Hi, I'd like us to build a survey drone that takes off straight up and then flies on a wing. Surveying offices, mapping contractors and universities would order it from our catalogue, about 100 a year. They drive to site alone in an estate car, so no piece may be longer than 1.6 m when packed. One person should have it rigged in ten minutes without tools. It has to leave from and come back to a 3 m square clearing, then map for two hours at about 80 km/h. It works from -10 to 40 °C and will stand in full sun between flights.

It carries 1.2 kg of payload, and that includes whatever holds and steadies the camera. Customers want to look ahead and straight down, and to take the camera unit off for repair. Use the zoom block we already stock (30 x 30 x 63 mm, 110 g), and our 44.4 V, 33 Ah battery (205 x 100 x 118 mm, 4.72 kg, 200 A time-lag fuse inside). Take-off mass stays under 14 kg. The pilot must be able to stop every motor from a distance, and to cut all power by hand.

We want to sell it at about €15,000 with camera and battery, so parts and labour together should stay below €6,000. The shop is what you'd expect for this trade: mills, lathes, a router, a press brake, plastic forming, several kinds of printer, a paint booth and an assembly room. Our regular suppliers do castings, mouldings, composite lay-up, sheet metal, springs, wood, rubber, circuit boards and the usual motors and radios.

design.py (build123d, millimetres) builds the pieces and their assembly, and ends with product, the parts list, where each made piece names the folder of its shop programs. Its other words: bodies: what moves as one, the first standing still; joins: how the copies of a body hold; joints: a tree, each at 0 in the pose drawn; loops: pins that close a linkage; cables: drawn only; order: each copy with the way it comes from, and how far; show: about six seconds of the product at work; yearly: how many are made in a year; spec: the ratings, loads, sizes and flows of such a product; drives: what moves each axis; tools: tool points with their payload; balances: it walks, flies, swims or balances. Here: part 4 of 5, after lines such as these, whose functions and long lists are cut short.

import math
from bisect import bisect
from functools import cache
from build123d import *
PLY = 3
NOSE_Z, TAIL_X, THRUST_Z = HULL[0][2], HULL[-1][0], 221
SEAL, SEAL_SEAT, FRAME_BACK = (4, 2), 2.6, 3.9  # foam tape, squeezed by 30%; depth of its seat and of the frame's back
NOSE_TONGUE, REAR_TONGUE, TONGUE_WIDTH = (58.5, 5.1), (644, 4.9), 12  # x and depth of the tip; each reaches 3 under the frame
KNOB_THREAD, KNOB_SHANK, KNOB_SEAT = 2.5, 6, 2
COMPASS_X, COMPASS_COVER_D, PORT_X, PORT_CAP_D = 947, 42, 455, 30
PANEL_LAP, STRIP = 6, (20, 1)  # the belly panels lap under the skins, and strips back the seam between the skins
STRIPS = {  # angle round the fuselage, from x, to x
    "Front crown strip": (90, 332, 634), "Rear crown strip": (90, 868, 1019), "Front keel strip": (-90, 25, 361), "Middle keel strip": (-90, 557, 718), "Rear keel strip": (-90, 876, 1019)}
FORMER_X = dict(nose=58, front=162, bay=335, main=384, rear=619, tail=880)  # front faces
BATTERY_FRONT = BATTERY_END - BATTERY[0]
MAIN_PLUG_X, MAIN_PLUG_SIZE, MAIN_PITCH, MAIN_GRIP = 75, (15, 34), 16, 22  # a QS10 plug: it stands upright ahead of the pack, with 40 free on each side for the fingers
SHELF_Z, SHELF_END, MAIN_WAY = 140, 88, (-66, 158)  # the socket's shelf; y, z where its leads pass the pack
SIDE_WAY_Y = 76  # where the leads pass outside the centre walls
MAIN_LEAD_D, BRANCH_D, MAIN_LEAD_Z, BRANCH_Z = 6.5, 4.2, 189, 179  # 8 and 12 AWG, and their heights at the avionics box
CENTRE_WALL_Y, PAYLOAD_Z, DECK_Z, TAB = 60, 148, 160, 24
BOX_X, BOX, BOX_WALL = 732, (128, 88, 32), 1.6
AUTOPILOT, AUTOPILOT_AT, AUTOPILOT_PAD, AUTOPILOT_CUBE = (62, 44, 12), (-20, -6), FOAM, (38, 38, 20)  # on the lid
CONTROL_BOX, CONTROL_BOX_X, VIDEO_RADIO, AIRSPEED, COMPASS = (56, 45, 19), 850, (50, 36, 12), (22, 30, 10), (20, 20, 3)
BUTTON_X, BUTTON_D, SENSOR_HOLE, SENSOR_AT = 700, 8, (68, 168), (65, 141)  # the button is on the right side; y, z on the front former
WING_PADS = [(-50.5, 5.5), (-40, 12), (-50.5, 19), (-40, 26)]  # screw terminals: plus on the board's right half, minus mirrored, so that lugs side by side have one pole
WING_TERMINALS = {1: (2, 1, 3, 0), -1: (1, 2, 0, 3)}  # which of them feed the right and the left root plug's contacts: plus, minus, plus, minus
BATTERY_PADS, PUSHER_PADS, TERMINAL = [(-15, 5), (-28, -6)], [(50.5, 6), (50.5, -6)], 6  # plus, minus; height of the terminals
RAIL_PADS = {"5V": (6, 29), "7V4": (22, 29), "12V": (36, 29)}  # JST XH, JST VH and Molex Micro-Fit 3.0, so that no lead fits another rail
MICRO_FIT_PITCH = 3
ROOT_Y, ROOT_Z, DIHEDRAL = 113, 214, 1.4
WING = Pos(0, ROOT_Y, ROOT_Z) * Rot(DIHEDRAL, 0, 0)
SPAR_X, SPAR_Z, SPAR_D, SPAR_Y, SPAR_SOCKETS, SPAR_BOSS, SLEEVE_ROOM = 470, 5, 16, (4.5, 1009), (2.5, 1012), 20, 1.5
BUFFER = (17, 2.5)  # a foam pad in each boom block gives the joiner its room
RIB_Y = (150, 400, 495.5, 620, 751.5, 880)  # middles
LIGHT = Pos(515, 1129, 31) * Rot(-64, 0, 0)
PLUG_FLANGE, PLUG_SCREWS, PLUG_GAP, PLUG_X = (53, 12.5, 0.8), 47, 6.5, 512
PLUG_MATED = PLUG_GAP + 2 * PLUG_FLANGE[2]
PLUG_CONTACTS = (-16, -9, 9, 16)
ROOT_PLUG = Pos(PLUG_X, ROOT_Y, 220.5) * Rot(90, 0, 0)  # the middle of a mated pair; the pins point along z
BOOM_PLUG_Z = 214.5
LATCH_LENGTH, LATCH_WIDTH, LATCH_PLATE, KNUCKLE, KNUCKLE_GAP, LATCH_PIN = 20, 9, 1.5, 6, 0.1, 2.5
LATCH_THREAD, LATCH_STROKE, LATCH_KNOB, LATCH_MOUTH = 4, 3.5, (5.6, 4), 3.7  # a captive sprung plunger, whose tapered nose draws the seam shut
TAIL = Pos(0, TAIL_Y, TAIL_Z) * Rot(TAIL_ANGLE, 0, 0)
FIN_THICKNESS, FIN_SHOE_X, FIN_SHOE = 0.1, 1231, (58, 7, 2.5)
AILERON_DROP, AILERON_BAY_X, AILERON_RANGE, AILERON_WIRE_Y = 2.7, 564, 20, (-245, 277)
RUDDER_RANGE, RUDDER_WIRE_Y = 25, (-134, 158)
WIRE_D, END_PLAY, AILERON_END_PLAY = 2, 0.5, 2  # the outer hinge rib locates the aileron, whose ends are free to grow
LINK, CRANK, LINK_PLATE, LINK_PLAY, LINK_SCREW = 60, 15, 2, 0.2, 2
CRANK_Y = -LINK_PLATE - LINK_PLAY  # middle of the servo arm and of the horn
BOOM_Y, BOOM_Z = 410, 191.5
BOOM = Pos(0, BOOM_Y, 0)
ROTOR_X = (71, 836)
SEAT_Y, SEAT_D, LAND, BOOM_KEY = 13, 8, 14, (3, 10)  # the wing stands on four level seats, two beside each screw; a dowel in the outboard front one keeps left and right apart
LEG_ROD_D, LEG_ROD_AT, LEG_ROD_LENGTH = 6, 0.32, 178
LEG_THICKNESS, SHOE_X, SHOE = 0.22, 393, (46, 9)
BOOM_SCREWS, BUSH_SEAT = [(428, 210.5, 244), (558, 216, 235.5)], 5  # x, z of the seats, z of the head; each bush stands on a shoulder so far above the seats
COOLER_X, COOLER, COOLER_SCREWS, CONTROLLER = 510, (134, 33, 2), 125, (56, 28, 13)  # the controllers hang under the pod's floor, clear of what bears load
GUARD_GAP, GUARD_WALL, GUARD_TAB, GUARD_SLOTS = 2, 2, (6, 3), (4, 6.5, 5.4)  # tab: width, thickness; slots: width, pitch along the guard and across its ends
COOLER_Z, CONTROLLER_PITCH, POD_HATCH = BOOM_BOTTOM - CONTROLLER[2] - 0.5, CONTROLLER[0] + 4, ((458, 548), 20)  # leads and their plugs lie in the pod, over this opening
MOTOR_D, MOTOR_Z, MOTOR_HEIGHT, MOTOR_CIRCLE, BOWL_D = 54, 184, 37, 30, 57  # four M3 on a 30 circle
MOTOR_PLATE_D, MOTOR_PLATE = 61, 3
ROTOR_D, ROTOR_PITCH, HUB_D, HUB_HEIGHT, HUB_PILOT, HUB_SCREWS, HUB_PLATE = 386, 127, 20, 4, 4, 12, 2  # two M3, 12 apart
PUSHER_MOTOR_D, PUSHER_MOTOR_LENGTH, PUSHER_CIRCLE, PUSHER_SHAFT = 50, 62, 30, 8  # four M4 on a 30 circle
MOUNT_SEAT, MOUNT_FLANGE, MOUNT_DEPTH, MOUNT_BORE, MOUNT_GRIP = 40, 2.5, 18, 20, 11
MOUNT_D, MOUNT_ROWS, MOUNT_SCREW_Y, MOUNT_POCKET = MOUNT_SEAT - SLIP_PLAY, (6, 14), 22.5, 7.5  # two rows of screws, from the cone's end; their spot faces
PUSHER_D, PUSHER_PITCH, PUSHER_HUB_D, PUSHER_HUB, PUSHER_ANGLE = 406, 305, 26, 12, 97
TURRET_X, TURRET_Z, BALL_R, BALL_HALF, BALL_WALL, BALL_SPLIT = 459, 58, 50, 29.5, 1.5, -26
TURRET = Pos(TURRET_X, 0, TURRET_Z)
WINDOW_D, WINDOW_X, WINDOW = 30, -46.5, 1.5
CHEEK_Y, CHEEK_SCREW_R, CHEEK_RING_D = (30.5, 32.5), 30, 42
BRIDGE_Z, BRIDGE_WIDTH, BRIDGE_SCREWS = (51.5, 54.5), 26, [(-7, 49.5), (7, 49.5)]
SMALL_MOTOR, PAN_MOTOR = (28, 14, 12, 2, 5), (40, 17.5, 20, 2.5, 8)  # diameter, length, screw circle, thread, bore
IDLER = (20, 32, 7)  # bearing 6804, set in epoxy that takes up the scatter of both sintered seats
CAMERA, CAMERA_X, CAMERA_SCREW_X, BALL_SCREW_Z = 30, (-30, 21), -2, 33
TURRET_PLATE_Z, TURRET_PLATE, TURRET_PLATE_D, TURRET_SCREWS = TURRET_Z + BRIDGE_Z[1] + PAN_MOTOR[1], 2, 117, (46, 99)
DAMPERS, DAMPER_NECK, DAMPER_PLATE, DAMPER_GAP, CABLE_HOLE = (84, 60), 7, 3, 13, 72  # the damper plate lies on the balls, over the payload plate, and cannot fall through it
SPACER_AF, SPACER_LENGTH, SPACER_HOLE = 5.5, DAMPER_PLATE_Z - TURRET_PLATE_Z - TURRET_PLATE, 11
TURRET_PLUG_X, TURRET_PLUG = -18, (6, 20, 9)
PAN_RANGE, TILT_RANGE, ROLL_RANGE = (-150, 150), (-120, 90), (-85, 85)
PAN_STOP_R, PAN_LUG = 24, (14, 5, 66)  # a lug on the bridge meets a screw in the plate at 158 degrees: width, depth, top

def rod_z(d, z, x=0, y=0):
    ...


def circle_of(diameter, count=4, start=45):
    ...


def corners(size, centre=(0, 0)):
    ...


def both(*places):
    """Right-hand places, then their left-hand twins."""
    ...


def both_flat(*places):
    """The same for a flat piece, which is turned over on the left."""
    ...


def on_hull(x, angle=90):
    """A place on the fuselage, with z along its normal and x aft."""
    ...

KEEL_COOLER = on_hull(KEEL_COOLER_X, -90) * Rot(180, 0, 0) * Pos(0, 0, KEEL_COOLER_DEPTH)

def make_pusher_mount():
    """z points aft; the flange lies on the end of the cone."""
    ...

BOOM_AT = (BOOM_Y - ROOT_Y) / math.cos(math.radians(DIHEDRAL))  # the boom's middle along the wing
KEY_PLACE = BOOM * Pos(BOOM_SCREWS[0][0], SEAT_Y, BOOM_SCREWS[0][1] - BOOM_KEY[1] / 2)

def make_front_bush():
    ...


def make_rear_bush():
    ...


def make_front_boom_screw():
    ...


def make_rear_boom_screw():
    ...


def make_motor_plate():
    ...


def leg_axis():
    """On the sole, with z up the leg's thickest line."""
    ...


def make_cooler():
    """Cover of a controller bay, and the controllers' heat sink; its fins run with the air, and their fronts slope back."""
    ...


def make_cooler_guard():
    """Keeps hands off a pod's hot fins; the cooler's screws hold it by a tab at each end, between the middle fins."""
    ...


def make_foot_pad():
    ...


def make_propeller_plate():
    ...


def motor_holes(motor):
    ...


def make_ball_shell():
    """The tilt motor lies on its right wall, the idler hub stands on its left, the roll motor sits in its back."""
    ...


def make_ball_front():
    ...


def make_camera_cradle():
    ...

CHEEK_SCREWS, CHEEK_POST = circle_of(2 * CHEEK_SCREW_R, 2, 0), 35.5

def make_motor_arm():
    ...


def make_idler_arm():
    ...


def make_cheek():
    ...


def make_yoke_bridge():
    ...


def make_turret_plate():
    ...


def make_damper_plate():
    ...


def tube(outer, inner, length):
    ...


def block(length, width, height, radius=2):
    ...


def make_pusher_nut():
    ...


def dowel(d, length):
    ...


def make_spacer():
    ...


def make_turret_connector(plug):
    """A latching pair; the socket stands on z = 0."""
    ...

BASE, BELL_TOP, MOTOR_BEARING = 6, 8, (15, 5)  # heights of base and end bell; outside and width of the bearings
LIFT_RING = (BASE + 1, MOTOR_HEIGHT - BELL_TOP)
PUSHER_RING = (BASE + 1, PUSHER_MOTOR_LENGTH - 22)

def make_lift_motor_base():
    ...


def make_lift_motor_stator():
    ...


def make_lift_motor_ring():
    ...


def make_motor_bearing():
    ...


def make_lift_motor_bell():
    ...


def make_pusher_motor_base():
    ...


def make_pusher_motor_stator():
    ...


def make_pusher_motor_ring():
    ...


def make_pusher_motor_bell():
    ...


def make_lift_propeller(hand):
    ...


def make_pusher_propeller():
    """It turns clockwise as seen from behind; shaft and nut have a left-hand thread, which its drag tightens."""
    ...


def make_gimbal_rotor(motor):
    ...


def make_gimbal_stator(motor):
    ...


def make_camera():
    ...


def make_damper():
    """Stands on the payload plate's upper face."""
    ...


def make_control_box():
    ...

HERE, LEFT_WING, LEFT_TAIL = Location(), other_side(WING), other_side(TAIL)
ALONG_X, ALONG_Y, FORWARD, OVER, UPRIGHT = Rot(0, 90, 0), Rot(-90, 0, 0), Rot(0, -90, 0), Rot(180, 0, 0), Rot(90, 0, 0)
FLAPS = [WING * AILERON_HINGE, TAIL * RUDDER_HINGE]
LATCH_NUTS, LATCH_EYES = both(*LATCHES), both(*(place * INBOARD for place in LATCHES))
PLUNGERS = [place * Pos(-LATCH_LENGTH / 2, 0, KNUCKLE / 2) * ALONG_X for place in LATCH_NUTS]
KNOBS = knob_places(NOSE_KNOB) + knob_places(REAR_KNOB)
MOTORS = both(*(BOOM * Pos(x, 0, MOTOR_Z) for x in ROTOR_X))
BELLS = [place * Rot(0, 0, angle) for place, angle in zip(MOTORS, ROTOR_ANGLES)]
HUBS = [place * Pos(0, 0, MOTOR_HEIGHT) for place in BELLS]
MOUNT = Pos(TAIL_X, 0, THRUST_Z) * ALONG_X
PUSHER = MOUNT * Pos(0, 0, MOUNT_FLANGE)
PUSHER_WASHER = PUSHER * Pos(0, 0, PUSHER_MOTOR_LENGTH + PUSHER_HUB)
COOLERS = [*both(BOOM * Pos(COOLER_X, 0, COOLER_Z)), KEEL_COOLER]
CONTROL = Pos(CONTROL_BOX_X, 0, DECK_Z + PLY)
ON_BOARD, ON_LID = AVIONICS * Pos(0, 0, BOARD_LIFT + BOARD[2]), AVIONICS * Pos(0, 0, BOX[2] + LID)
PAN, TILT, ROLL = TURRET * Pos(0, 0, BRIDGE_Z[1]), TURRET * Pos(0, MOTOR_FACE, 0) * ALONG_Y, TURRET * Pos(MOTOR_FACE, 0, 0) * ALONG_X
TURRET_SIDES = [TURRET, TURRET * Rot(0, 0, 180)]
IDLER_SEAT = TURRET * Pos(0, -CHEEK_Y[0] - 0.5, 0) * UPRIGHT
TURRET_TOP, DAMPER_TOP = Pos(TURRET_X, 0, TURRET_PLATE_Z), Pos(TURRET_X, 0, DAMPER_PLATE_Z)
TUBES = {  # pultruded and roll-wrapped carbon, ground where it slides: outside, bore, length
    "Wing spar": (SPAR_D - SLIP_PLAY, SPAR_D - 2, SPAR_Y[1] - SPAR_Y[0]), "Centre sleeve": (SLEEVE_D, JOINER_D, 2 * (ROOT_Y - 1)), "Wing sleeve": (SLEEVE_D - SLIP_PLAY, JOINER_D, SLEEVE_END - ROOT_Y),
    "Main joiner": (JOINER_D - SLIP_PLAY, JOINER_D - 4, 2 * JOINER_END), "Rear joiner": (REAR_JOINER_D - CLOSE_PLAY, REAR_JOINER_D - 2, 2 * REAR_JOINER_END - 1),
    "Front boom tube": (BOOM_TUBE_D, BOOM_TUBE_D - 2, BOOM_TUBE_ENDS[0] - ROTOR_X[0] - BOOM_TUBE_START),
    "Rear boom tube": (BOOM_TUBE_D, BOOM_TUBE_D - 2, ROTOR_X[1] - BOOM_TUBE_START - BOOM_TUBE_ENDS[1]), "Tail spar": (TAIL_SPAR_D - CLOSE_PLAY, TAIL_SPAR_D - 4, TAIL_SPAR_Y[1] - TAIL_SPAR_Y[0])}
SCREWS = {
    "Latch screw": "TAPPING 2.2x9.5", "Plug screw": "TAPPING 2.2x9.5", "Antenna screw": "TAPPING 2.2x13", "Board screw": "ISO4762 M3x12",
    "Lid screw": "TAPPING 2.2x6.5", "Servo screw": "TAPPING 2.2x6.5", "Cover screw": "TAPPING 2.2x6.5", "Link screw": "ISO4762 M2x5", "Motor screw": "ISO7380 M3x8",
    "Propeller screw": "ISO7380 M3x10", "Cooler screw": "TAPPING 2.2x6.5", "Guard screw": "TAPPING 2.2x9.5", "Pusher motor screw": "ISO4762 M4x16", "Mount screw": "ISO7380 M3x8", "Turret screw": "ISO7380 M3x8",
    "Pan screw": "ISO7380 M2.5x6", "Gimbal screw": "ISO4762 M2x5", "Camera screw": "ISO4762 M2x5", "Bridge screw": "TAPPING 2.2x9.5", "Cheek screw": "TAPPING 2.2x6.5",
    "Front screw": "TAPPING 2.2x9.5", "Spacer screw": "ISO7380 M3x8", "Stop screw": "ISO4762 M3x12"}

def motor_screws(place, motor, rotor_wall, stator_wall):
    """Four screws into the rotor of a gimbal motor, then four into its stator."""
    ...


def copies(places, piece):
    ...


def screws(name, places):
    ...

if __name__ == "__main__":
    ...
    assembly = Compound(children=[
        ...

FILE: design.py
        *copies(both(KEY_PLACE), dowel(*BOOM_KEY)),  # Boom key
        *copies(both(BOOM * Pos(BOOM_SCREWS[0][0], 0, BOOM_SCREWS[0][1] + BUSH_SEAT)), make_front_bush()),  # Front bush
        *copies(both(BOOM * Pos(BOOM_SCREWS[1][0], 0, BOOM_SCREWS[1][1] + BUSH_SEAT)), make_rear_bush()),  # Rear bush
        *copies(both(BOOM * Pos(BOOM_SCREWS[0][0], 0, BOOM_SCREWS[0][2])), make_front_boom_screw()),  # Front boom screw
        *copies(both(BOOM * Pos(BOOM_SCREWS[1][0], 0, BOOM_SCREWS[1][2])), make_rear_boom_screw()),  # Rear boom screw
        *copies(COOLERS, make_cooler()),  # Cooler
        *screws("Cooler screw", [place * Pos(side * COOLER_SCREWS / 2, 0, -COOLER[2]) * OVER for place in COOLERS[2:] for side in (-1, 1)]),  # Cooler screw
        *copies(COOLERS[:2], make_cooler_guard()),  # Cooler guard
        *screws("Guard screw", [place * Pos(side * COOLER_SCREWS / 2, 0, -COOLER[2] - GUARD_TAB[1]) * OVER for place in COOLERS[:2] for side in (-1, 1)]),  # Guard screw
        *copies([place * Pos(side * CONTROLLER_PITCH / 2, 0, 0) for place in COOLERS[:2] for side in (-1, 1)], block(*CONTROLLER)),  # Lift controller
        *copies([*both(BOOM * Pos(SHOE_X, 0, 0)), Pos(FIN_SHOE_X, 0, 0)], make_foot_pad()),  # Foot pad
        *copies(MOTORS, make_motor_plate()),  # Motor plate
        *screws("Motor screw", [place * Pos(*at, -MOTOR_PLATE) * OVER for place in MOTORS for at in circle_of(MOTOR_CIRCLE)]),  # Motor screw
        *copies(MOTORS, make_lift_motor_base()),  # Lift motor base
        *copies(MOTORS, make_lift_motor_stator()),  # Lift motor stator
        *copies([place * Pos(0, 0, z) for place in MOTORS for z in (2, LIFT_RING[1] - MOTOR_BEARING[1])], make_motor_bearing()),  # Lift motor bearing
        *copies(BELLS, make_lift_motor_ring()),  # Lift motor ring
        *copies(BELLS, make_lift_motor_bell()),  # Lift motor bell
        *copies(HUBS[::3], make_lift_propeller(1)),  # Anticlockwise propeller
        *copies(HUBS[1:3], make_lift_propeller(-1)),  # Clockwise propeller
        *copies([place * Pos(0, 0, HUB_HEIGHT) for place in HUBS], make_propeller_plate()),  # Propeller plate
        *screws("Propeller screw", [place * Pos(x, 0, HUB_HEIGHT + HUB_PLATE) for place in HUBS for x in (-HUB_SCREWS / 2, HUB_SCREWS / 2)]),  # Propeller screw

        MOUNT * make_pusher_mount(),  # Pusher mount-1
        *screws("Mount screw", both(*(Pos(TAIL_X - row, MOUNT_SCREW_Y, THRUST_Z) * ALONG_Y for row in MOUNT_ROWS))),  # Mount screw
        *screws("Pusher motor screw", [MOUNT * Pos(*at, MOUNT_FLANGE - MOUNT_GRIP) * OVER for at in circle_of(PUSHER_CIRCLE)]),  # Pusher motor screw
        PUSHER * make_pusher_motor_base(),  # Pusher motor base-1
        PUSHER * make_pusher_motor_stator(),  # Pusher motor stator-1
        *copies([PUSHER * Pos(0, 0, z) for z in (2, PUSHER_RING[1] - MOTOR_BEARING[1])], make_motor_bearing()),  # Pusher motor bearing
        PUSHER * make_pusher_motor_ring(),  # Pusher motor ring-1
        PUSHER * make_pusher_motor_bell(),  # Pusher motor bell-1
        PUSHER_WASHER * Rot(0, 180, 0) * Rot(0, 0, PUSHER_ANGLE) * make_pusher_propeller(),  # Pusher propeller-1
        PUSHER_WASHER * tube(16, 8.4, 1.6),  # Pusher washer-1
        PUSHER_WASHER * Pos(0, 0, 1.6) * make_pusher_nut(),  # Pusher nut-1

        CONTROL * make_control_box(),  # Turret controller-1
        DAMPER_TOP * make_damper_plate(),  # Damper plate-1
        *copies([DAMPER_TOP * Pos(*at, -DAMPER_GAP) for at in corners(DAMPERS)], make_damper()),  # Damper
        *copies([TURRET_TOP * Pos(*at, TURRET_PLATE) for at in corners(TURRET_SCREWS)], make_spacer()),  # Spacer
        *screws("Spacer screw", [DAMPER_TOP * Pos(*at, DAMPER_PLATE) for at in corners(TURRET_SCREWS)]),  # Spacer screw
        TURRET_TOP * make_turret_plate(),  # Turret plate-1
        *screws("Turret screw", [TURRET_TOP * Pos(*at) * OVER for at in corners(TURRET_SCREWS)]),  # Turret screw
        *screws("Stop screw", [TURRET_TOP * Pos(0, -PAN_STOP_R, TURRET_PLATE)]),  # Stop screw
        TURRET_TOP * Pos(TURRET_PLUG_X, 0, TURRET_PLATE) * make_turret_connector(False),  # Turret socket-1
        TURRET_TOP * Pos(TURRET_PLUG_X, 0, TURRET_PLATE) * make_turret_connector(True),  # Turret plug-1
        PAN * make_gimbal_stator(PAN_MOTOR),  # Pan stator-1
        PAN * make_gimbal_rotor(PAN_MOTOR),  # Pan rotor-1
        *screws("Pan screw", motor_screws(PAN, PAN_MOTOR, BRIDGE_Z[1] - BRIDGE_Z[0], TURRET_PLATE)),  # Pan screw
        TURRET * make_yoke_bridge(),  # Yoke bridge-1
        TURRET_SIDES[0] * make_motor_arm(),  # Motor arm-1
        TURRET_SIDES[1] * make_idler_arm(),  # Idler arm-1
        *screws("Bridge screw", [side * Pos(x, CHEEK_Y[1] + 1.5, z) * ALONG_Y for side in TURRET_SIDES for x, z in BRIDGE_SCREWS]),  # Bridge screw
        *copies(TURRET_SIDES, make_cheek()),  # Cheek
        *screws("Cheek screw", [side * Pos(x, CHEEK_POST + 1.5, z) * ALONG_Y for side in TURRET_SIDES for x, z in CHEEK_SCREWS]),  # Cheek screw
        IDLER_SEAT * tube(IDLER[1], IDLER[0] + 4.2, IDLER[2]),  # Idler outer ring-1
        IDLER_SEAT * tube(IDLER[0] + 3.8, IDLER[0], IDLER[2]),  # Idler inner ring-1
        *copies([TILT, ROLL], make_gimbal_stator(SMALL_MOTOR)),  # Gimbal stator
        *copies([TILT, ROLL], make_gimbal_rotor(SMALL_MOTOR)),  # Gimbal rotor
        *screws("Gimbal screw", motor_screws(TILT, SMALL_MOTOR, 2, 2) + motor_screws(ROLL, SMALL_MOTOR, 2, 2)),  # Gimbal screw
        TURRET * make_ball_shell(),  # Ball shell-1
        TURRET * make_ball_front(),  # Ball front-1
        *screws("Front screw", [TURRET * Pos(BALL_SPLIT - 3, 0, z) * FORWARD for z in (BALL_SCREW_Z, -BALL_SCREW_Z)]),  # Front screw

        TURRET * Pos(WINDOW_X, 0, 0) * ALONG_X * rod_z(WINDOW_D, (0, WINDOW)),  # Window-1
        TURRET * make_camera_cradle(),  # Camera cradle-1
        TURRET * make_camera(),  # Camera-1
        *screws("Camera screw", [TURRET * turn * Pos(CAMERA_SCREW_X, 0, CAMERA / 2 + 2) for turn in (HERE, OVER)]),  # Camera screw
    ])


# ================================================================ pieces
ORANGE, GREY, BLACK, BRIGHT = "#ff7524 paint", "#a9a7ad paint", "black plastic", "aluminium"
LIFT_MOTOR = "brushless motor, outrunner 54 x 37, 260 rpm/V, 44.4 V, 2 kW"
PUSHER_MOTOR = "brushless motor, outrunner 50 x 62, 230 rpm/V, 44.4 V, 2 kW, shaft with left-hand thread"
SERVO_UNIT, PAN_UNIT, GIMBAL_UNIT = "digital wing servo 30 x 30 x 10, 7.4 V, 0.74 N m", "gimbal motor 40 x 17.5 with encoder, 12 V", "gimbal motor 28 x 14 with encoder, 12 V"
FORMED = ("fuselage skin", "upper skin", "lower skin")
OUTER = ("fairing", "wing tip", "aileron", "aileron end", "wing cover", "tail panel", "ruddervator", "tail cover")
INNER = ("root rib", "boom block", "servo frame")
RIBS = ("Inner rib", "Boom rib", "Inner hinge rib", "Middle rib", "Outer hinge rib", "Outer rib")
STRINGERS = ("Front stringer", "Middle stringer", "Rear stringer")
PLUNGER_UNIT, TURRET_CONNECTOR = "mini index plunger M4, pin 2.5, stroke 3.5, sprung, stainless steel", "latching 20-way connector pair 2 A"
FORMERS = tuple(f"{name.title()} former" for name in FORMER_X)


def pairs(names):
    return [f"{hand} {name}" for name in names for hand in ("Right", "Left")]


def made(material, finish, *names):
    return {name: {"folder": name.lower().replace(" ", "_"), "material": material, "finish": finish} for name in names}


def bought(what, grams, finish=BLACK, **more):
    return {"bought": what, "grams": grams, "finish": finish, **more}


def thread(male, d, start, end):
    pitch = {2: 0.4, 2.5: 0.45, 3: 0.5, 4: 0.7, 5: 0.8, 8: 1.25}[d]
    return {"male": male, "d": d, "pitch": pitch, "from": list(start), "to": list(end)}


def tapped(d, spots, z):
    return [thread(False, d, (*spot, z[0]), (*spot, z[1])) for spot in spots]


def gimbal_motor(unit, motor, grams):
    _, length, _, d, _ = motor
    return [bought(unit, mass, threads=tapped(d, motor_holes(motor), z)) for mass, z in zip(grams, ((length, length - 4.6), (0, 4)))]


PIECES = {
    **made("ASA", ORANGE, *pairs(FORMED)),
    **made("PA12", ORANGE, *pairs(OUTER), "Tail cone", "Turret well", "Cooler panel", "Nose hatch", "Rear hatch", "Compass cover", "Port cap", "Boom pod", "Boom arm"),
    **made("PA12", "black paint", "Antenna pedestal"),
    **made("ASA", "white plastic", *pairs(["nose strip"]), *STRINGERS, "Inner web", "Outer web"),
    **made("PA12", "dark grey plastic", *pairs(INNER), "Nose hatch frame", "Rear hatch frame", "Pitot seat", "Avionics box", "Avionics lid", "Camera cradle", "Cooler guard"),
    **made("PA12", GREY, "Yoke bridge", "Motor arm", "Idler arm", "Cheek", "Ball shell", "Ball front"),
    **made("plywood", "birch", *FORMERS, *RIBS, "Plug shelf", "Battery tray", "Battery stop", "Centre wall", "Payload plate", "Avionics deck"),
    **made("aluminium 6061-T6", BRIGHT, "Pitot cone", "Pusher mount", "Hatch knob", "Front bush", "Rear bush", "Latch eye", "Latch nut", "Motor plate",
           "Turret plate", "Damper plate", "Propeller plate"),
    **made("aluminium 6061-T6", "black anodised", "Horn", "Link"),
    **made("aluminium 6063-T6", "black anodised", "Cooler"),
    **made("stainless steel 303", "stainless steel", "Front boom screw", "Rear boom screw"),
    **made("brass C360", "brass", "Link bush"),
    **made("rubber", "black rubber", "Foot pad"),
    **made("foam", "grey foam", "Autopilot pad", "Battery pad"),
    **made("FR4", "green", "Power board"),
    **{name: {"bought": size} for name, size in SCREWS.items()},
    **{name: bought(f"carbon tube {d:g} x {bore:g} x {length:g}", round(1.55e-3 * math.pi / 4 * (d * d - bore * bore) * length), material="carbon fibre")
       for name, (d, bore, length) in TUBES.items()},
    **{name: {"bought": SCREWS[name], "finish": finish} for name, finish in (("Antenna screw", "brass"), ("Propeller screw", "stainless steel"))},
    **{name: bought(f"ASA joining strip {STRIP[0]} x {STRIP[1]}, cut to {end - start}", round(1.07e-3 * STRIP[0] * STRIP[1] * (end - start)), "white plastic", material="ASA")
       for name, (_, start, end) in STRIPS.items()},
    "Leg rod": bought(f"carbon rod {LEG_ROD_D} x {LEG_ROD_LENGTH}", 8, material="carbon fibre"), "Boom key": {"bought": "ISO2338 3x10"},
    "Latch barrel": bought(PLUNGER_UNIT, 0.7, "stainless steel", material="stainless steel 303", threads=[thread(True, LATCH_THREAD, (0, 0, 0), (0, 0, LATCH_LENGTH / 2 - 0.5))]),
    "Latch pin": bought(PLUNGER_UNIT, 1, "stainless steel", material="stainless steel 303"), "Float bush": bought("float bush for D-sub", 0.18, "brass", material="brass C360"),
    "Spacer": bought(f"aluminium hexagon spacer M3 x {SPACER_LENGTH:g}", 2, BRIGHT, material="aluminium",
                     threads=[*tapped(3, [(0, 0)], (0, 9)), *tapped(3, [(0, 0)], (SPACER_LENGTH, SPACER_LENGTH - 9))]),
    "Turret socket": bought(TURRET_CONNECTOR, 2), "Turret plug": bought(TURRET_CONNECTOR, 2),
    "Hatch insert": {"bought": "INSERT M2.5x4"}, "Boom insert": {"bought": "INSERT M5x8"}, "Tail pin": {"bought": "ISO2338 4x20"},
    "Pusher washer": {"bought": "ISO7089 M8"}, "Pusher nut": bought("nylon-insert propeller nut M8, left-hand thread", 5, "blackened steel", material="steel", threads=tapped(PUSHER_SHAFT, [(0, 0)], (0, 9.2))),
    "Idler outer ring": {"bought": "BEARING 6804"}, "Idler inner ring": {"bought": "BEARING 6804"},
    **{f"{name} hatch seal": bought(f"closed-cell foam tape {SEAL[0]} x {SEAL[1]}, self-adhesive, cut for the {name.lower()} hatch", 1, "black foam", material="foam") for name in ("Nose", "Rear")},
    "Joiner buffer": bought(f"self-adhesive foam pad {BUFFER[0]} x {BUFFER[1]}", 0.06, "black foam", material="foam"),
    "Knob washer": bought("rubber sealing washer 2.5 x 6 x 0.8", 0.1, "black rubber", material="rubber EPDM"),
    "Blind nut": bought("blind nut M3", 0.6, "zinc steel", material="steel", threads=tapped(3, [(0, 0)], (PLY - 0.2, -1))),
    **{name: bought(f"stainless spring wire {WIRE_D} x {end - start}", round(6.2e-3 * WIRE_D ** 2 * (end - start)), "stainless steel", material="stainless spring steel 301")
       for name, (start, end) in (("Aileron wire", AILERON_WIRE_Y), ("Ruddervator wire", RUDDER_WIRE_Y))},
    "Lift motor base": bought(LIFT_MOTOR, 35, "black anodised", threads=tapped(3, circle_of(MOTOR_CIRCLE), (0, BASE))),
    "Lift motor stator": bought(LIFT_MOTOR, 95, "copper"), "Lift motor bearing": bought(LIFT_MOTOR, 4, "steel"), "Lift motor ring": bought(LIFT_MOTOR, 50, "blackened steel"),
    "Lift motor bell": bought(LIFT_MOTOR, 37, BRIGHT, threads=tapped(3, circle_of(HUB_SCREWS, 2, 0), (MOTOR_HEIGHT, MOTOR_HEIGHT - 6))),
    "Pusher motor base": bought(PUSHER_MOTOR, 40, "black anodised", threads=tapped(4, circle_of(PUSHER_CIRCLE), (0, BASE))),
    "Pusher motor stator": bought(PUSHER_MOTOR, 150, "copper"), "Pusher motor bearing": bought(PUSHER_MOTOR, 4, "steel"), "Pusher motor ring": bought(PUSHER_MOTOR, 75, "blackened steel"),
    "Pusher motor bell": bought(PUSHER_MOTOR, 57, "black anodised", threads=[thread(True, PUSHER_SHAFT, *((0, 0, PUSHER_MOTOR_LENGTH + PUSHER_HUB + z) for z in (13, -2)))]),
    "Anticlockwise propeller": bought("carbon propeller 15.2 x 5, anticlockwise", 24, "#55575e plastic", material="carbon fibre"),
    "Clockwise propeller": bought("carbon propeller 15.2 x 5, clockwise", 24, "#55575e plastic", material="carbon fibre"),
    "Pusher propeller": bought("pusher propeller 16 x 12", 52, material="PA6-GF30"),
    "Lift controller": bought("brushless speed controller 44.4 V 60 A, limited to 45 A", 45), "Pusher controller": bought("brushless speed controller 44.4 V 60 A with brake, limited to 45 A", 45),
    "Servo": bought(SERVO_UNIT, 21, BRIGHT), "Servo arm": bought(SERVO_UNIT, 2, threads=[thread(False, LINK_SCREW, *((CRANK, CRANK_Y + y, 0) for y in (LINK_PLATE / 2, -LINK_PLATE / 2)))]),
    **dict(zip(("Pan stator", "Pan rotor"), gimbal_motor(PAN_UNIT, PAN_MOTOR, (38, 26)))),
    **dict(zip(("Gimbal stator", "Gimbal rotor"), gimbal_motor(GIMBAL_UNIT, SMALL_MOTOR, (22, 14)))),
    "Camera": bought("zoom block camera with inertial sensor, 12 V 3 W", 110, threads=[*tapped(2, [(CAMERA_SCREW_X, 0)], (CAMERA / 2, CAMERA / 2 - 4)),
                                                                                   *tapped(2, [(CAMERA_SCREW_X, 0)], (-CAMERA / 2, 4 - CAMERA / 2))]),
    "Window": bought("coated glass window 30 x 1.5", 3, "#14161c glass", material="glass"), "Damper": bought("rubber damping ball 15 x 13", 2, "black rubber", material="silicone"),
    "Turret controller": bought("three-axis gimbal controller with video encoder and card recorder, 12 V", 55),
    "Video radio": bought("video radio 2.4 GHz 20 Mbit/s with built-in antennas and fan, 12 V 6 W", 35),
    "Battery": bought("lithium-ion battery 12S 44.4 V 33 Ah with 200 A time-lag fuse, protection and thermistor", 4720, "#2f3d55 plastic"),
    "Battery strap": bought("hook-and-loop strap 20 mm", 9, "black fabric", material="fabric"),
    "Main socket": bought("QS10 anti-spark panel socket 180 A, 300 A peak", 32), "Battery plug": bought("QS10 anti-spark plug 180 A, 300 A peak", 26),
    "Plug": bought("D-sub 9W4 plug, 4 x 55 A", 14, "steel"), "Socket": bought("D-sub 9W4 socket, 4 x 55 A", 14, "steel"),
    "Tail plug": bought("three-pin servo plug 3 A", 1), "Tail socket": bought("three-pin servo socket 3 A", 1), "Arming button": bought("arming button with lamp 5 V", 3, "red plastic"),
    "Autopilot": bought("flight controller module on its carrier board, 5 V 3 W, with backup from the servo rail", 75), "Data radio": bought("data radio 900 MHz with built-in antenna, 5 V 4 W", 15), "Traffic receiver": bought("ADS-B receiver with built-in antenna, 5 V", 6),
    "Antenna": bought("satellite receiver with disc antenna 5 V", 35), "Compass": bought("compass module 5 V", 2, "green"), "Airspeed sensor": bought("airspeed sensor 5 V", 8),
    "Pitot probe": bought("pitot-static probe 5 x 90", 6, BRIGHT, material="aluminium"), "Navigation light": bought("navigation light 7.4 V 0.5 W", 1, "clear"),
}
PIECES["Hatch knob"]["threads"] = [thread(True, KNOB_THREAD, (0, 0, 0), (0, 0, -KNOB_SHANK))]
PIECES["Latch nut"]["threads"] = [thread(False, LATCH_THREAD, (-KNUCKLE_GAP, 0, KNUCKLE / 2), (-LATCH_LENGTH / 2, 0, KNUCKLE / 2))]


# ================================================================ bodies, joins, joints and drives
def some(name, first, count=1):
    """A run of copies by their numbers."""
    return [f"{name}-{first + k}" for k in range(count)]


def share(name, number, count):
    """The copies that belong to one of several like groups, counted from 1."""
    return some(name, (number - 1) * count + 1, count)


def one(*names):
    return [f"{name}-1" for name in names]


def spot(place, *point):
    return [round(value, 3) for value in (place * Pos(*point or (0, 0, 0))).position]


def way(place, *direction):
    return [round(value, 5) for value in (place * Pos(*direction)).position - place.position]


def hinge(name, on, place, axis, ends=None):
    return {"name": name, "type": "hinge", "on": on, "moves": name, "at": spot(place), "axis": way(place, *axis), **({"range": list(ends)} if ends else {})}


def drive(joint, by, rated, peak, speed):
    return {"joint": joint, "by": by, "rated": rated, "peak": peak, "speed": speed}


def join(kind, firsts, seconds):
    return [[first, second, kind] for first in firsts for second in seconds]


def each(kind, first, second, count):
    return [[a, b, kind] for a, b in zip(some(first, 1, count), some(second, 1, count))]


HANDS = ((1, "Right", 1), (2, "Left", -1))  # number of the copy, name, sign of y
ROTORS = ("front right rotor", "rear right rotor", "front left rotor", "rear left rotor")
PROPELLERS = ("Anticlockwise propeller-1", "Clockwise propeller-1", "Clockwise propeller-2", "Anticlockwise propeller-2")
SURFACES = ("Right aileron", "Right ruddervator", "Left aileron", "Left ruddervator")
SKINS = one(*pairs(FORMED[:1]))
MOTOR_SPEED = 6 * 9200  # degrees a second: 54 N from each rotor, 1.6 times the greatest weight, and a pitch speed of 168 km/h from the pusher

BODIES = {
    "airframe": [],
    "pusher": one("Pusher motor ring", "Pusher motor bell", "Pusher propeller", "Pusher washer", "Pusher nut"),
    "turret pan": [*one("Pan rotor", "Yoke bridge", "Motor arm", "Idler arm", "Idler outer ring", "Gimbal stator"), *some("Pan screw", 1, 4), *some("Bridge screw", 1, 4),
                   *some("Cheek", 1, 2), *some("Cheek screw", 1, 4), *share("Gimbal screw", 2, 4)],
    "turret tilt": [*one("Ball shell", "Ball front", "Window", "Idler inner ring", "Gimbal rotor"), "Gimbal stator-2", *some("Front screw", 1, 2),
                    *share("Gimbal screw", 1, 4), *share("Gimbal screw", 4, 4)],
    "camera roll": [*one("Camera", "Camera cradle"), "Gimbal rotor-2", *some("Camera screw", 1, 2), *share("Gimbal screw", 3, 4)]}
JOINTS = [hinge("pusher", "airframe", PUSHER, (0, 0, -1)), hinge("turret pan", "airframe", TURRET, (0, 0, 1), PAN_RANGE),
          hinge("turret tilt", "turret pan", TURRET, (0, 1, 0), TILT_RANGE), hinge("camera roll", "turret tilt", TURRET, (1, 0, 0), ROLL_RANGE)]
DRIVES = [drive("pusher", one("Pusher motor stator", "Pusher motor ring"), 0.9, 1.8, MOTOR_SPEED), drive("turret pan", one("Pan stator", "Pan rotor"), 0.08, 0.15, 120),
          drive("turret tilt", one("Gimbal stator", "Gimbal rotor"), 0.03, 0.06, 120), drive("camera roll", ["Gimbal stator-2", "Gimbal rotor-2"], 0.03, 0.06, 120)]
LOOPS = []
for n, (name, place, blades) in enumerate(zip(ROTORS, MOTORS, PROPELLERS), 1):
    BODIES[name] = [f"Lift motor ring-{n}", f"Lift motor bell-{n}", blades, f"Propeller plate-{n}", *share("Propeller screw", n, 2)]
    JOINTS.append(hinge(name, "airframe", place, (0, 0, 1)))
    DRIVES.append(drive(name, [f"Lift motor stator-{n}", f"Lift motor ring-{n}"], 0.8, 1.5, MOTOR_SPEED))
for n, (surface, place, limit) in enumerate(zip(SURFACES, both(*FLAPS), 2 * (AILERON_RANGE, RUDDER_RANGE)), 1):
    name = surface.lower()
    BODIES[f"{name} servo"] = [f"Servo arm-{n}", f"Link bush-{2 * n - 1}", f"Link screw-{2 * n - 1}"]
    BODIES[f"{name} link"] = [f"Link-{n}"]
    BODIES[name] = [f"{surface}-1", f"Horn-{n}", f"Link bush-{2 * n}", f"Link screw-{2 * n}"]
    JOINTS += [hinge(f"{name} servo", "airframe", place * Pos(-LINK, 0, 0), (0, 1, 0), (-limit, limit)), hinge(f"{name} link", f"{name} servo", place * Pos(-LINK, 0, -CRANK), (0, 1, 0)),
               hinge(name, "airframe", place, (0, 1, 0), (-limit, limit))]
    LOOPS.append({"between": [f"{name} link", name], "at": spot(place, 0, 0, -CRANK), "axis": way(place, 0, 1, 0)})
    DRIVES.append(drive(f"{name} servo", [f"Servo-{n}", f"Servo arm-{n}"], 0.3, 0.74, 500))
for n, (name, place) in enumerate(zip(("right wing latch", "right tail latch", "left wing latch", "left tail latch"), PLUNGERS), 1):
    BODIES[name] = [f"Latch pin-{n}"]
    JOINTS.append({**hinge(name, "airframe", place, (0, 0, -1), (0, LATCH_STROKE)), "type": "slide", "holds_by": [f"Latch pin-{n}", f"Latch barrel-{n}"]})

JOINS = [
    *join("glue", SKINS[:1], SKINS[1:]),
    *join("glue", SKINS, one(*FORMERS, *STRIPS, "Plug shelf", "Tail cone", "Turret well", "Cooler panel", "Nose hatch frame", "Rear hatch frame", "Pitot cone", "Pitot seat", "Antenna pedestal", "Compass cover", "Port cap")),
    *join("glue", one("Battery tray"), one(*FORMERS[1:3], "Battery stop")), *join("glue", one("Bay former"), one("Battery pad")),
    *join("glue", one("Avionics deck"), one(*FORMERS[4:])), *join("glue", one("Main former"), one("Turret well")), *join("glue", one("Turret plate"), one("Turret socket")),
    *join("glue", ["Cooler-3"], one("Pusher controller")),  # all five controllers with heat-conducting adhesive
    *join("glue", some("Centre wall", 1, 2), one(*FORMERS[3:5], "Payload plate", "Centre sleeve")),
    *join("glue", one("Pitot cone", "Pitot seat"), one("Pitot probe")), *join("glue", one("Compass cover"), one("Compass")),
    *join("glue", one("Plug shelf"), one("Main socket", "Nose former")), *join("glue", SKINS[:1], one("Arming button")), *join("glue", one("Avionics deck"), some("Blind nut", 1, 4)),
    *each("glue", "Nose hatch frame", "Nose hatch seal", 1), *each("glue", "Rear hatch frame", "Rear hatch seal", 1),
    *join("press", one("Main socket"), one("Battery plug")),  # held by its sprung contacts, and pulled by hand
    *join("tie", some("Battery strap", 1, 2), one("Battery", "Battery tray")),  # hook-and-loop straps, drawn tight through a buckle
    # the knurled inserts, here and in the boom pods, are melted in
    *join("press", one("Nose hatch frame"), some("Hatch insert", 1, 2)), *join("press", one("Rear hatch frame"), some("Hatch insert", 3, 2)),
    # these units sit on double-sided tape, and peel off to be changed
    *join("glue", one("Front former"), one("Airspeed sensor")), *join("glue", one("Turret controller"), one("Avionics deck", "Video radio")),
    *join("glue", one("Avionics lid"), one("Autopilot pad", "Data radio", "Traffic receiver")), *join("glue", one("Autopilot pad"), one("Autopilot")),

    *join("glue", one("Tail cone"), ["Foot pad-3", *some("Tail socket", 1, 2)]), *each("glue", "Boom arm", "Motor plate", 4), *each("glue", "Boom pod", "Foot pad", 2),
    *join("glue", one("Ball front"), one("Window")), *join("glue", one("Idler arm"), one("Idler outer ring")), *join("glue", one("Ball shell"), one("Idler inner ring")),
    *[[f"{surface}-1", f"Horn-{n}", "glue"] for n, surface in enumerate(SURFACES, 1)]]
for n, hand, _ in HANDS:
    own = lambda *names: [f"{hand} {name}-1" for name in names]
    nth = lambda *names: [f"{name}-{n}" for name in names]
    BODIES[f"{hand.lower()} aileron"] += own("aileron end")
    JOINS += [
        *join("glue", own("aileron"), own("aileron end")),
        *join("glue", own("fairing"), [*own("fuselage skin"), "Centre sleeve-1"]), *join("glue", own("upper skin"), own("lower skin")),
        *join("glue", own("upper skin", "lower skin"), [*own("nose strip", "root rib", "boom block", "servo frame", "wing tip"), *nth(*RIBS, "Inner web", "Outer web")]),
        *join("glue", nth(*STRINGERS), [*own("upper skin"), *nth(*RIBS[1:4])]), *join("glue", nth(*STRINGERS[:2]), nth(*RIBS[4:])),
        *join("glue", nth("Wing spar"), own("boom block")), *join("glue", nth("Wing sleeve"), own("root rib")), *join("glue", nth("Boom pod"), nth("Leg rod", "Boom key")),
        *join("glue", own("boom block"), nth("Front bush", "Rear bush", "Joiner buffer")), *join("glue", own("wing tip"), nth("Aileron wire", "Navigation light")),
        *join("glue", own("tail panel"), nth("Tail spar", "Tail pin", "Tail plug", "Ruddervator wire")),
        *join("glue", nth("Front boom tube"), [*nth("Boom pod"), f"Boom arm-{2 * n - 1}"]), *join("glue", nth("Rear boom tube"), [*nth("Boom pod"), f"Boom arm-{2 * n}"]),
        *join("press", nth("Boom pod"), share("Boom insert", n, 2)), *join("glue", nth("Cooler"), share("Lift controller", n, 2))]


# ================================================================ order of assembly
ABOVE, BELOW, AHEAD, BEHIND, RIGHT, LEFT = [0, 0, 1], [0, 0, -1], [-1, 0, 0], [1, 0, 0], [0, 1, 0], [0, -1, 0]


def put(names, side=None, travel=20):
    return {"put": names, **({"from": side, "travel": travel} if side else {})}


def group(name, *steps):
    return {"group": name, "steps": list(steps)}


def servo_steps(n, cover):
    place = both_flat(*FLAPS)[n - 1]
    under, outboard = way(both(*FLAPS)[n - 1], 0, 0, -1), way(place, 0, 1, 0)
    return [put([f"Servo-{n}", f"Servo arm-{n}"], under, 30), put(share("Servo screw", n, 2), under), put([cover], under, 30), put(share("Cover screw", n, 4), under),
            put([f"Link-{n}"], under), put(share("Link bush", n, 2), outboard, 6), put(share("Link screw", n, 2), outboard, 8)]


def wing_steps(n, hand, sign):
    place, out = both_flat(WING)[n - 1], [0, sign, 0]
    tip, root, inward = way(place, 0, 1, 0), way(place, 0, -1, 0), [0, -sign, 0]
    over, under = way(place, 0, 0, sign), way(place, 0, 0, -sign)
    own, nth = lambda name: [f"{hand} {name}-1"], lambda *names: [f"{name}-{n}" for name in names]
    return [
        group(f"{hand} flap", put(own("aileron")), put(own("aileron end"), tip), put([f"Horn-{2 * n - 1}"], under)),
        group(f"{hand} underside", put(own("lower skin")), put(own("nose strip"), over, 30)),
        group(f"{hand} wing", put(nth("Wing spar")), put(own("boom block"), root, 340), put(nth("Joiner buffer"), inward, 40), put(nth(RIBS[0]), root, 170), put(own("root rib"), root, 60),
              *(put(nth(name), tip, SPAR_Y[1] - y + 10) for name, y in zip(RIBS[1:], RIB_Y[1:])), put(nth("Wing sleeve"), inward, 330), put(nth("Inner web", "Outer web"), BEHIND, 40),
              put([f"@{hand} underside"], under, 60), put(own("servo frame"), over, 40), put(nth(*STRINGERS), over), put(own("upper skin"), over, 60),
              put(nth("Front bush", "Rear bush"), ABOVE, 40),
              put([f"@{hand} flap"], BEHIND, 50), put(nth("Aileron wire"), tip, 540), put(own("wing tip"), tip, 30), put(nth("Navigation light"), way(both(WING * LIGHT)[n - 1], 0, 0, 1)),
              put([f"Plug-{2 * n - 1}"], inward), *(put(share(name, 2 * n - 1, 2), inward) for name in ("Float bush", "Plug screw")),
              put([f"Socket-{2 * n}"], BELOW, 30), put(share("Plug screw", 4 + 2 * n, 2), BELOW),
              *servo_steps(2 * n - 1, f"{hand} wing cover-1")),
        put([f"@{hand} wing"], out, 330)]


def boom_steps(n, hand):
    nth, rotors = lambda *names: [f"{name}-{n}" for name in names], (2 * n - 1, 2 * n)
    motor = lambda k: [*(f"Lift motor {part}-{k}" for part in ("base", "stator", "ring", "bell")), *share("Lift motor bearing", k, 2)]
    return [
        group(f"{hand} cooler", put(nth("Cooler")), put(share("Lift controller", n, 2), ABOVE)),
        group(f"{hand} boom", put(nth("Boom pod")), put(share("Boom insert", n, 2), ABOVE), put(nth("Boom key"), ABOVE), put(nth("Leg rod"), way(leg_axis(), 0, 0, -1), 190),
              put([f"Plug-{2 * n}"], ABOVE), *(put(share(name, 2 * n, 2), ABOVE) for name in ("Float bush", "Plug screw")),
              put(nth("Front boom tube"), AHEAD, 140), put(nth("Rear boom tube"), BEHIND, 80), put([f"Boom arm-{rotors[0]}"], AHEAD, 190), put([f"Boom arm-{rotors[1]}"], BEHIND, 190),
              put(share("Motor plate", n, 2), BELOW), *(put(motor(k), ABOVE, 30) for k in rotors), put(share("Motor screw", n, 8), BELOW),
              put([f"@{hand} cooler"], BELOW), put(nth("Cooler guard"), BELOW, 30), put(share("Guard screw", n, 2), BELOW, 30), put(nth("Foot pad"), BELOW)),
        put([f"@{hand} boom"], BELOW, 60), put(nth("Front boom screw", "Rear boom screw"), ABOVE, 50)]


def tail_steps(n, hand):
    place = both_flat(TAIL)[n - 1]
    out, inward, nth = way(place, 0, 1, 0), way(place, 0, -1, 0), lambda *names: [f"{name}-{n}" for name in names]
    flap = both_flat(FLAPS[1])[n - 1]
    return [
        group(f"{hand} rudder", put([f"{hand} ruddervator-1"]), put([f"Horn-{2 * n}"], way(both(FLAPS[1])[n - 1], 0, 0, -1))),
        group(f"{hand} tail", put([f"{hand} tail panel-1"]), put(nth("Tail spar", "Tail pin", "Tail plug"), inward, 190), put([f"@{hand} rudder"], way(flap, 1, 0, 0), 50),
              put(nth("Ruddervator wire"), way(flap, 0, -1, 0), 310), *servo_steps(2 * n, f"{hand} tail cover-1")),
        put(nth("Tail socket"), out), put([f"@{hand} tail"], out, 60)]


def latch_steps(n):
    over = way(LATCH_EYES[n - 1], 0, 0, 1)
    return [put([f"Latch eye-{n}"], over), put([f"Latch nut-{n}"], over), put(share("Latch screw", n, 2) + share("Latch screw", n + 4, 2), over),
            put([f"Latch barrel-{n}", f"Latch pin-{n}"], way(PLUNGERS[n - 1], 0, 0, -1), 16)]


def hatch_steps(name, first, tongue, swing):
    front = on_hull(tongue[0])
    return [{"put": [name], "turn": {"at": spot(front, 2.5, 0, -2), "axis": LEFT, "angle": swing}, "path": [way(front, 4.4, 0, 0.55), [0, 0, 90]]},
            *(put([f"{part}-{k}"], way(KNOBS[k - 1], 0, 0, 1)) for k in (first, first + 1) for part in ("Knob washer", "Hatch knob"))]


ORDER = [
    group("deck", put(one("Avionics deck")), put(some("Blind nut", 1, 4), BELOW)),
    group("battery bay", put(one("Battery tray")), put(one("Bay former"), BEHIND), put(one("Front former"), AHEAD, 60), put(one("Battery stop"), ABOVE), put(one("Battery pad"), AHEAD)),
    group("shelf", put(one("Plug shelf")), put(one("Main socket"), ABOVE, 30), put(one("Nose former"), AHEAD)),
    group("keel cooler", put(["Cooler-3"]), put(one("Pusher controller"), way(KEEL_COOLER, 0, 0, 1))),
    group("frame", put(one("Centre wall")), put(one("Payload plate"), LEFT), put(["Centre wall-2"], LEFT), put(some("Damper", 1, 4), ABOVE), put(one("Damper plate"), ABOVE),
          put(some("Spacer", 1, 4), BELOW, 40), put(some("Spacer screw", 1, 4), ABOVE), put(one("Main former"), AHEAD), put(one("Turret well"), BELOW, 80), put(one("Rear former"), BEHIND),
          put(["@deck"], BEHIND), put(one("Tail former"), BEHIND)),
    *(group(f"{name} frame", put([f"{name} hatch frame-1"]), put([f"{name} hatch seal-1"], ABOVE, 90),
            *(put([f"Hatch insert-{k}"], way(KNOBS[k - 1], 0, 0, 1)) for k in numbers)) for name, numbers in (("Nose", (1, 2)), ("Rear", (3, 4)))),
    group("compass", put(one("Compass cover")), put(one("Compass"), way(on_hull(COMPASS_X), 0, 0, -1))),
    group("pusher", put(one("Pusher mount")), put([*one("Pusher motor base", "Pusher motor stator", "Pusher motor ring", "Pusher motor bell"), *some("Pusher motor bearing", 1, 2)], BEHIND),
          put(some("Pusher motor screw", 1, 4), AHEAD)),
    group("camera", put(["Gimbal stator-2", "Gimbal rotor-2"]), put(one("Camera cradle"), AHEAD), put(share("Gimbal screw", 3, 4), AHEAD, 40), put(one("Camera"), AHEAD, 40),
          put(["Camera screw-1"], ABOVE), put(["Camera screw-2"], BELOW)),
    group("pan", put(one("Pan stator", "Pan rotor")), put(one("Yoke bridge"), BELOW), put(share("Pan screw", 1, 4), BELOW), put(one("Turret plate"), ABOVE), put(share("Pan screw", 2, 4), ABOVE),
          put(one("Stop screw"), ABOVE), put(one("Turret socket", "Turret plug"), ABOVE)),
    group("turret", put(one("Ball shell")), put(one("Gimbal stator", "Gimbal rotor"), RIGHT), put(share("Gimbal screw", 1, 4), LEFT, 80), put(["@camera"], AHEAD, 90),
          put(share("Gimbal screw", 4, 4), BEHIND), put(one("Ball front"), AHEAD, 30), put(some("Front screw", 1, 2), AHEAD), put(one("Window"), AHEAD),
          put(one("Motor arm"), RIGHT), put(share("Gimbal screw", 2, 4), RIGHT), put(one("Idler inner ring", "Idler outer ring"), LEFT), put(one("Idler arm"), LEFT), put(["@pan"], ABOVE),
          *(put(names, side) for n, side in ((1, RIGHT), (2, LEFT)) for names in (share("Bridge screw", n, 2), [f"Cheek-{n}"], share("Cheek screw", n, 2)))),
    put(SKINS[:1]), *(put([name], LEFT, 200) for name in (*one(*STRIPS, "Cooler panel", "Pitot seat"), "@Nose frame", "@Rear frame", "@shelf", "@battery bay", "@frame", "Tail cone-1", SKINS[1])),
    put(one("Pitot cone"), AHEAD), put(one("Pitot probe"), AHEAD, 60), put(one("Centre sleeve"), RIGHT, 230), put(one("Arming button"), way(on_hull(BUTTON_X, 0), 0, 0, 1)),
    *(step for n, hand, sign in HANDS for step in (put([f"{hand} fairing-1"], [0, sign, 0], 70), put([f"Socket-{2 * n - 1}"], [0, sign, 0]), put(share("Plug screw", 3 + 2 * n, 2), [0, sign, 0]))),
    put([*one("Antenna pedestal", "Port cap")], ABOVE), put(["@compass"], ABOVE), put(one("Antenna"), ABOVE), put(some("Antenna screw", 1, 2), ABOVE), put(["Foot pad-3"], BELOW),
    # all electronics go in, and come out again, through the hatches and belly panels of the finished fuselage; the heavy leads are screwed to the board before the lid goes on
    {"put": one("Airspeed sensor"), "path": [[-3, 0, 0], [0, -40, 0], [0, 0, 140]]},
    *(put(names, ABOVE, 110) for names in (one("Avionics box"), one("Power board"), some("Board screw", 1, 4), one("Avionics lid"), some("Lid screw", 1, 4))),
    put(one("Autopilot pad", "Data radio", "Traffic receiver"), ABOVE, 90), put(one("Autopilot"), ABOVE, 90),
    {"put": one("Turret controller"), "path": [[0, 0, 44], [-55, 0, 0], [0, 0, 80]]}, {"put": one("Video radio"), "path": [[0, 0, 25], [-55, 0, 0], [0, 0, 80]]},
    put(["@keel cooler"], way(KEEL_COOLER, 0, 0, -1), 30), put(some("Cooler screw", 1, 2), way(KEEL_COOLER, 0, 0, -1)),
    put(["@pusher"], BEHIND, 30), put(share("Mount screw", 1, 2), RIGHT), put(share("Mount screw", 2, 2), LEFT), put(["@turret"], BELOW, 100), put(some("Turret screw", 1, 4), BELOW, 70),
    put(one("Main joiner"), RIGHT, 560), put(one("Rear joiner"), RIGHT, 280),
    *(step for n, hand, sign in HANDS for step in (*wing_steps(n, hand, sign), *boom_steps(n, hand), *tail_steps(n, hand))),
    *(step for n in range(1, 5) for step in latch_steps(n)),
    put(list(PROPELLERS), ABOVE), put(some("Propeller plate", 1, 4), ABOVE), put(some("Propeller screw", 1, 8), ABOVE),
    *(put(one(name), BEHIND, 40) for name in ("Pusher propeller", "Pusher washer", "Pusher nut")),
    {"put": one("Battery"), "path": [[0, 0, 7], [-37, 0, 0], [0, 0, 180]]}, {"put": some("Battery strap", 1, 2), "in_place": "threaded"},
    {"put": one("Battery plug"), "path": [[0, 0, 14], [15, 0, 0], [0, 0, 90]]},
    *hatch_steps("Nose hatch-1", 1, NOSE_TONGUE, 0.5), *hatch_steps("Rear hatch-1", 3, REAR_TONGUE, 2)]


# ================================================================ cables
RED, DARK, SIGNAL = "red rubber", "black rubber", "grey rubber"
PAIR, SERVO_LEAD = (RED, DARK), (SIGNAL, RED, DARK)


def cable(d, finish, *corners, bodies=()):
    """Straight runs between corners, which are rounded to a little over three diameters; bodies names what carries the last corners."""
    points, on = [Vector(corner) for corner in corners], ["airframe"] * (len(corners) - len(bodies)) + list(bodies)
    runs = [b - a for a, b in zip(points, points[1:])]
    through = [(on[0], points[0], runs[0])]
    for body, corner, before, after in zip(on[1:], points[1:], runs, runs[1:]):
        reach = 3.2 * d * math.tan(math.radians(before.get_angle(after)) / 2)
        for point, run in ((corner - before.normalized() * reach, before), (corner + after.normalized() * reach, after)):
            if (point - through[-1][1]).dot(run.normalized()) > 0.5:
                through.append((body, point, run))
    if (points[-1] - through[-1][1]).dot(runs[-1].normalized()) < 0.5:
        through.pop()
    through.append((on[-1], points[-1], runs[-1]))
    return {"d": d, "finish": finish, "through": [[body, [round(v, 2) for v in point], [round(v, 4) for v in run.normalized()]] for body, point, run in through]}


def inside(place, *points):
    return [spot(place, *point) for point in points]


def twins(d, finish, *corners):
    """A right-hand cable and its mirror image."""
    return [cable(d, finish, *[(x, sign * y, z) for x, y, z in corners]) for sign in (1, -1)]


def cores(finishes, step, corners):
    """(finish, corners) of cores that run side by side, a step apart."""
    return [(finish, [tuple(Vector(corner) + Vector(step) * (k - (len(finishes) - 1) / 2)) for corner in corners]) for k, finish in enumerate(finishes)]


BOARD_Z, LID_Z, ROOT_PLUG_Z = ON_BOARD.position.Z, ON_LID.position.Z, ROOT_PLUG.position.Z
CUP, PORT_Z = PLUG_MATED / 2 + 9, LID_Z + AUTOPILOT_PAD + 7  # from a mated pair's middle to its solder cups; height of the autopilot's sockets
PILOT_X, PILOT_Y = BOX_X + AUTOPILOT_AT[0], AUTOPILOT_AT[1]
PILOT_FRONT, PILOT_REAR, PILOT_SIDE = PILOT_X - AUTOPILOT[0] / 2, PILOT_X + AUTOPILOT[0] / 2, PILOT_Y + AUTOPILOT[1] / 2
BAY_TOP, LUG_Z = COOLER_Z + CONTROLLER[2], BOARD_Z + TERMINAL
CONTROL_FRONT, CONTROL_Z = CONTROL_BOX_X - CONTROL_BOX[0] / 2, DECK_Z + PLY + 9
KEEL_WAY_X = CONTROL_FRONT - 10  # where the pusher controller's leads pass the deck


def on_keel_controller(y):
    return spot(KEEL_COOLER, 19, y, CONTROLLER[2])


def wing_pads(sign):
    """The terminals of one wing, in the order of its plug's contacts."""
    return [(WING_PADS[k][0], pole * WING_PADS[k][1]) for k, pole in zip(WING_TERMINALS[sign], (1, -1, 1, -1))]

def power_cables():
    y, z = MAIN_WAY
    grip = SHELF_Z + PLY + 2 + MAIN_GRIP
    for finish, side, (pad_x, pad_y) in zip((RED, DARK), (1, -1), BATTERY_PADS):
        pin, dz, low = side * MAIN_PITCH / 2, side * MAIN_LEAD_D, SHELF_Z - 11 + side * 4
        yield cable(MAIN_LEAD_D, finish, (BATTERY_FRONT, pin, 200), (MAIN_PLUG_X, pin, grip + 21), (MAIN_PLUG_X, pin, grip))
        yield cable(MAIN_LEAD_D, finish, (MAIN_PLUG_X, -MAIN_PLUG_SIZE[1] / 2, low), (MAIN_PLUG_X, -57, low), (108, -59, low), (146, y, z + dz), (346, y, z + dz), (374, -SIDE_WAY_Y, z + dz),
                    (420, -SIDE_WAY_Y, z + dz), (505, -SIDE_WAY_Y - dz / 2, MAIN_LEAD_Z - 6 + dz / 2), (560 - dz, -SIDE_WAY_Y - dz / 2, MAIN_LEAD_Z - 3), (560 - dz, pad_y, MAIN_LEAD_Z),
                    (BOX_X + pad_x - 22, pad_y, MAIN_LEAD_Z), (BOX_X + pad_x, pad_y, LUG_Z))
    for finish, contact, pads, aside in zip((RED, DARK, RED, DARK), PLUG_CONTACTS, zip(wing_pads(1), wing_pads(-1)), (-7, -2.4, 2.4, 7)):
        x = PLUG_X + contact
        for sign, (pad_x, pad_y) in zip((1, -1), pads):
            yield cable(BRANCH_D, finish, (BOX_X + pad_x, pad_y, LUG_Z), (BOX_X + pad_x - 6, pad_y, BRANCH_Z), (x, pad_y, BRANCH_Z), (x, sign * 44, ROOT_PLUG_Z), (x, sign * (ROOT_Y - CUP), ROOT_PLUG_Z))
        yield from twins(BRANCH_D, finish, (x, ROOT_Y + CUP, ROOT_PLUG_Z), *inside(WING, (x, 40, 6), (x, RIB_Y[0], 6.8), (x, BOOM_AT - 40, 9), (x, BOOM_AT - 14, 9)), (x, BOOM_Y, BOOM_PLUG_Z + CUP))
        far = -math.copysign(1, contact)  # each pair crosses to the farther controller, which leaves 40 to lower the cooler and reach the plugs
        yield from twins(BRANCH_D, finish, (x, BOOM_Y, BOOM_PLUG_Z - CUP), (x + 2 * far, BOOM_Y + aside, 190), (x + far * 38, BOOM_Y + aside, 189), (x + far * 46, BOOM_Y + aside, BAY_TOP))
    for y in (-3.5, 0, 3.5):
        for rotor_x, side, start in zip(ROTOR_X, (-1, 1), (POD_HATCH[0][0] + 32, POD_HATCH[0][1] - 26)):
            yield from twins(3, DARK, (start, BOOM_Y + y, BAY_TOP), (start, BOOM_Y + y, BOOM_Z - 2), (rotor_x - side * 70, BOOM_Y + y, BOOM_Z - 2),
                             (rotor_x - side * 45, BOOM_Y + y, MOTOR_Z + 3.5), (rotor_x - side * (MOTOR_D / 2 - 2.3), BOOM_Y + y, MOTOR_Z + 3.5))
        yield cable(3, DARK, *inside(KEEL_COOLER, (CONTROLLER[0] / 2, y, 10), (66, y, 10.5)), (874, y, DECK_Z - 7), (892, y, DECK_Z - 7), (1060, y, 200), (1130, y, 200), (1233.5, y, 207), (1237, y, 180),
                    (TAIL_X + 5.5, y, 180), (TAIL_X + 5.5, y, THRUST_Z - PUSHER_MOTOR_D / 2 + 2.3))
    for finish, (x, y) in zip((RED, DARK), PUSHER_PADS):
        yield cable(BRANCH_D, finish, (BOX_X + x, y, LUG_Z), (BOX_X + x + 6, y, BRANCH_Z), (KEEL_WAY_X + 1, y, BRANCH_Z), on_keel_controller(y))
    for rail, finishes in (("5V", (RED, DARK, SIGNAL, SIGNAL)), ("7V4", PAIR)):  # the grey cores report the battery's current and voltage
        x, y = RAIL_PADS[rail]
        for finish, route in cores(finishes, (-2.5, 0, 0), [(BOX_X + x, y, BOARD_Z), (BOX_X + x, y, PORT_Z), (PILOT_X + x, PILOT_SIDE, PORT_Z)]):
            yield cable(1.6, finish, *route)
    x, y = RAIL_PADS["12V"]
    for finish, route in cores(PAIR, (-MICRO_FIT_PITCH, 0, -2), [(BOX_X + x, y, BOARD_Z + 1), (BOX_X + x, y, 210), (KEEL_WAY_X, 20, 210), (KEEL_WAY_X, 17, CONTROL_Z)]):
        yield cable(1.6, finish, (*route[0][:2], BOARD_Z), *route[1:], (CONTROL_FRONT, *route[-1][1:]))
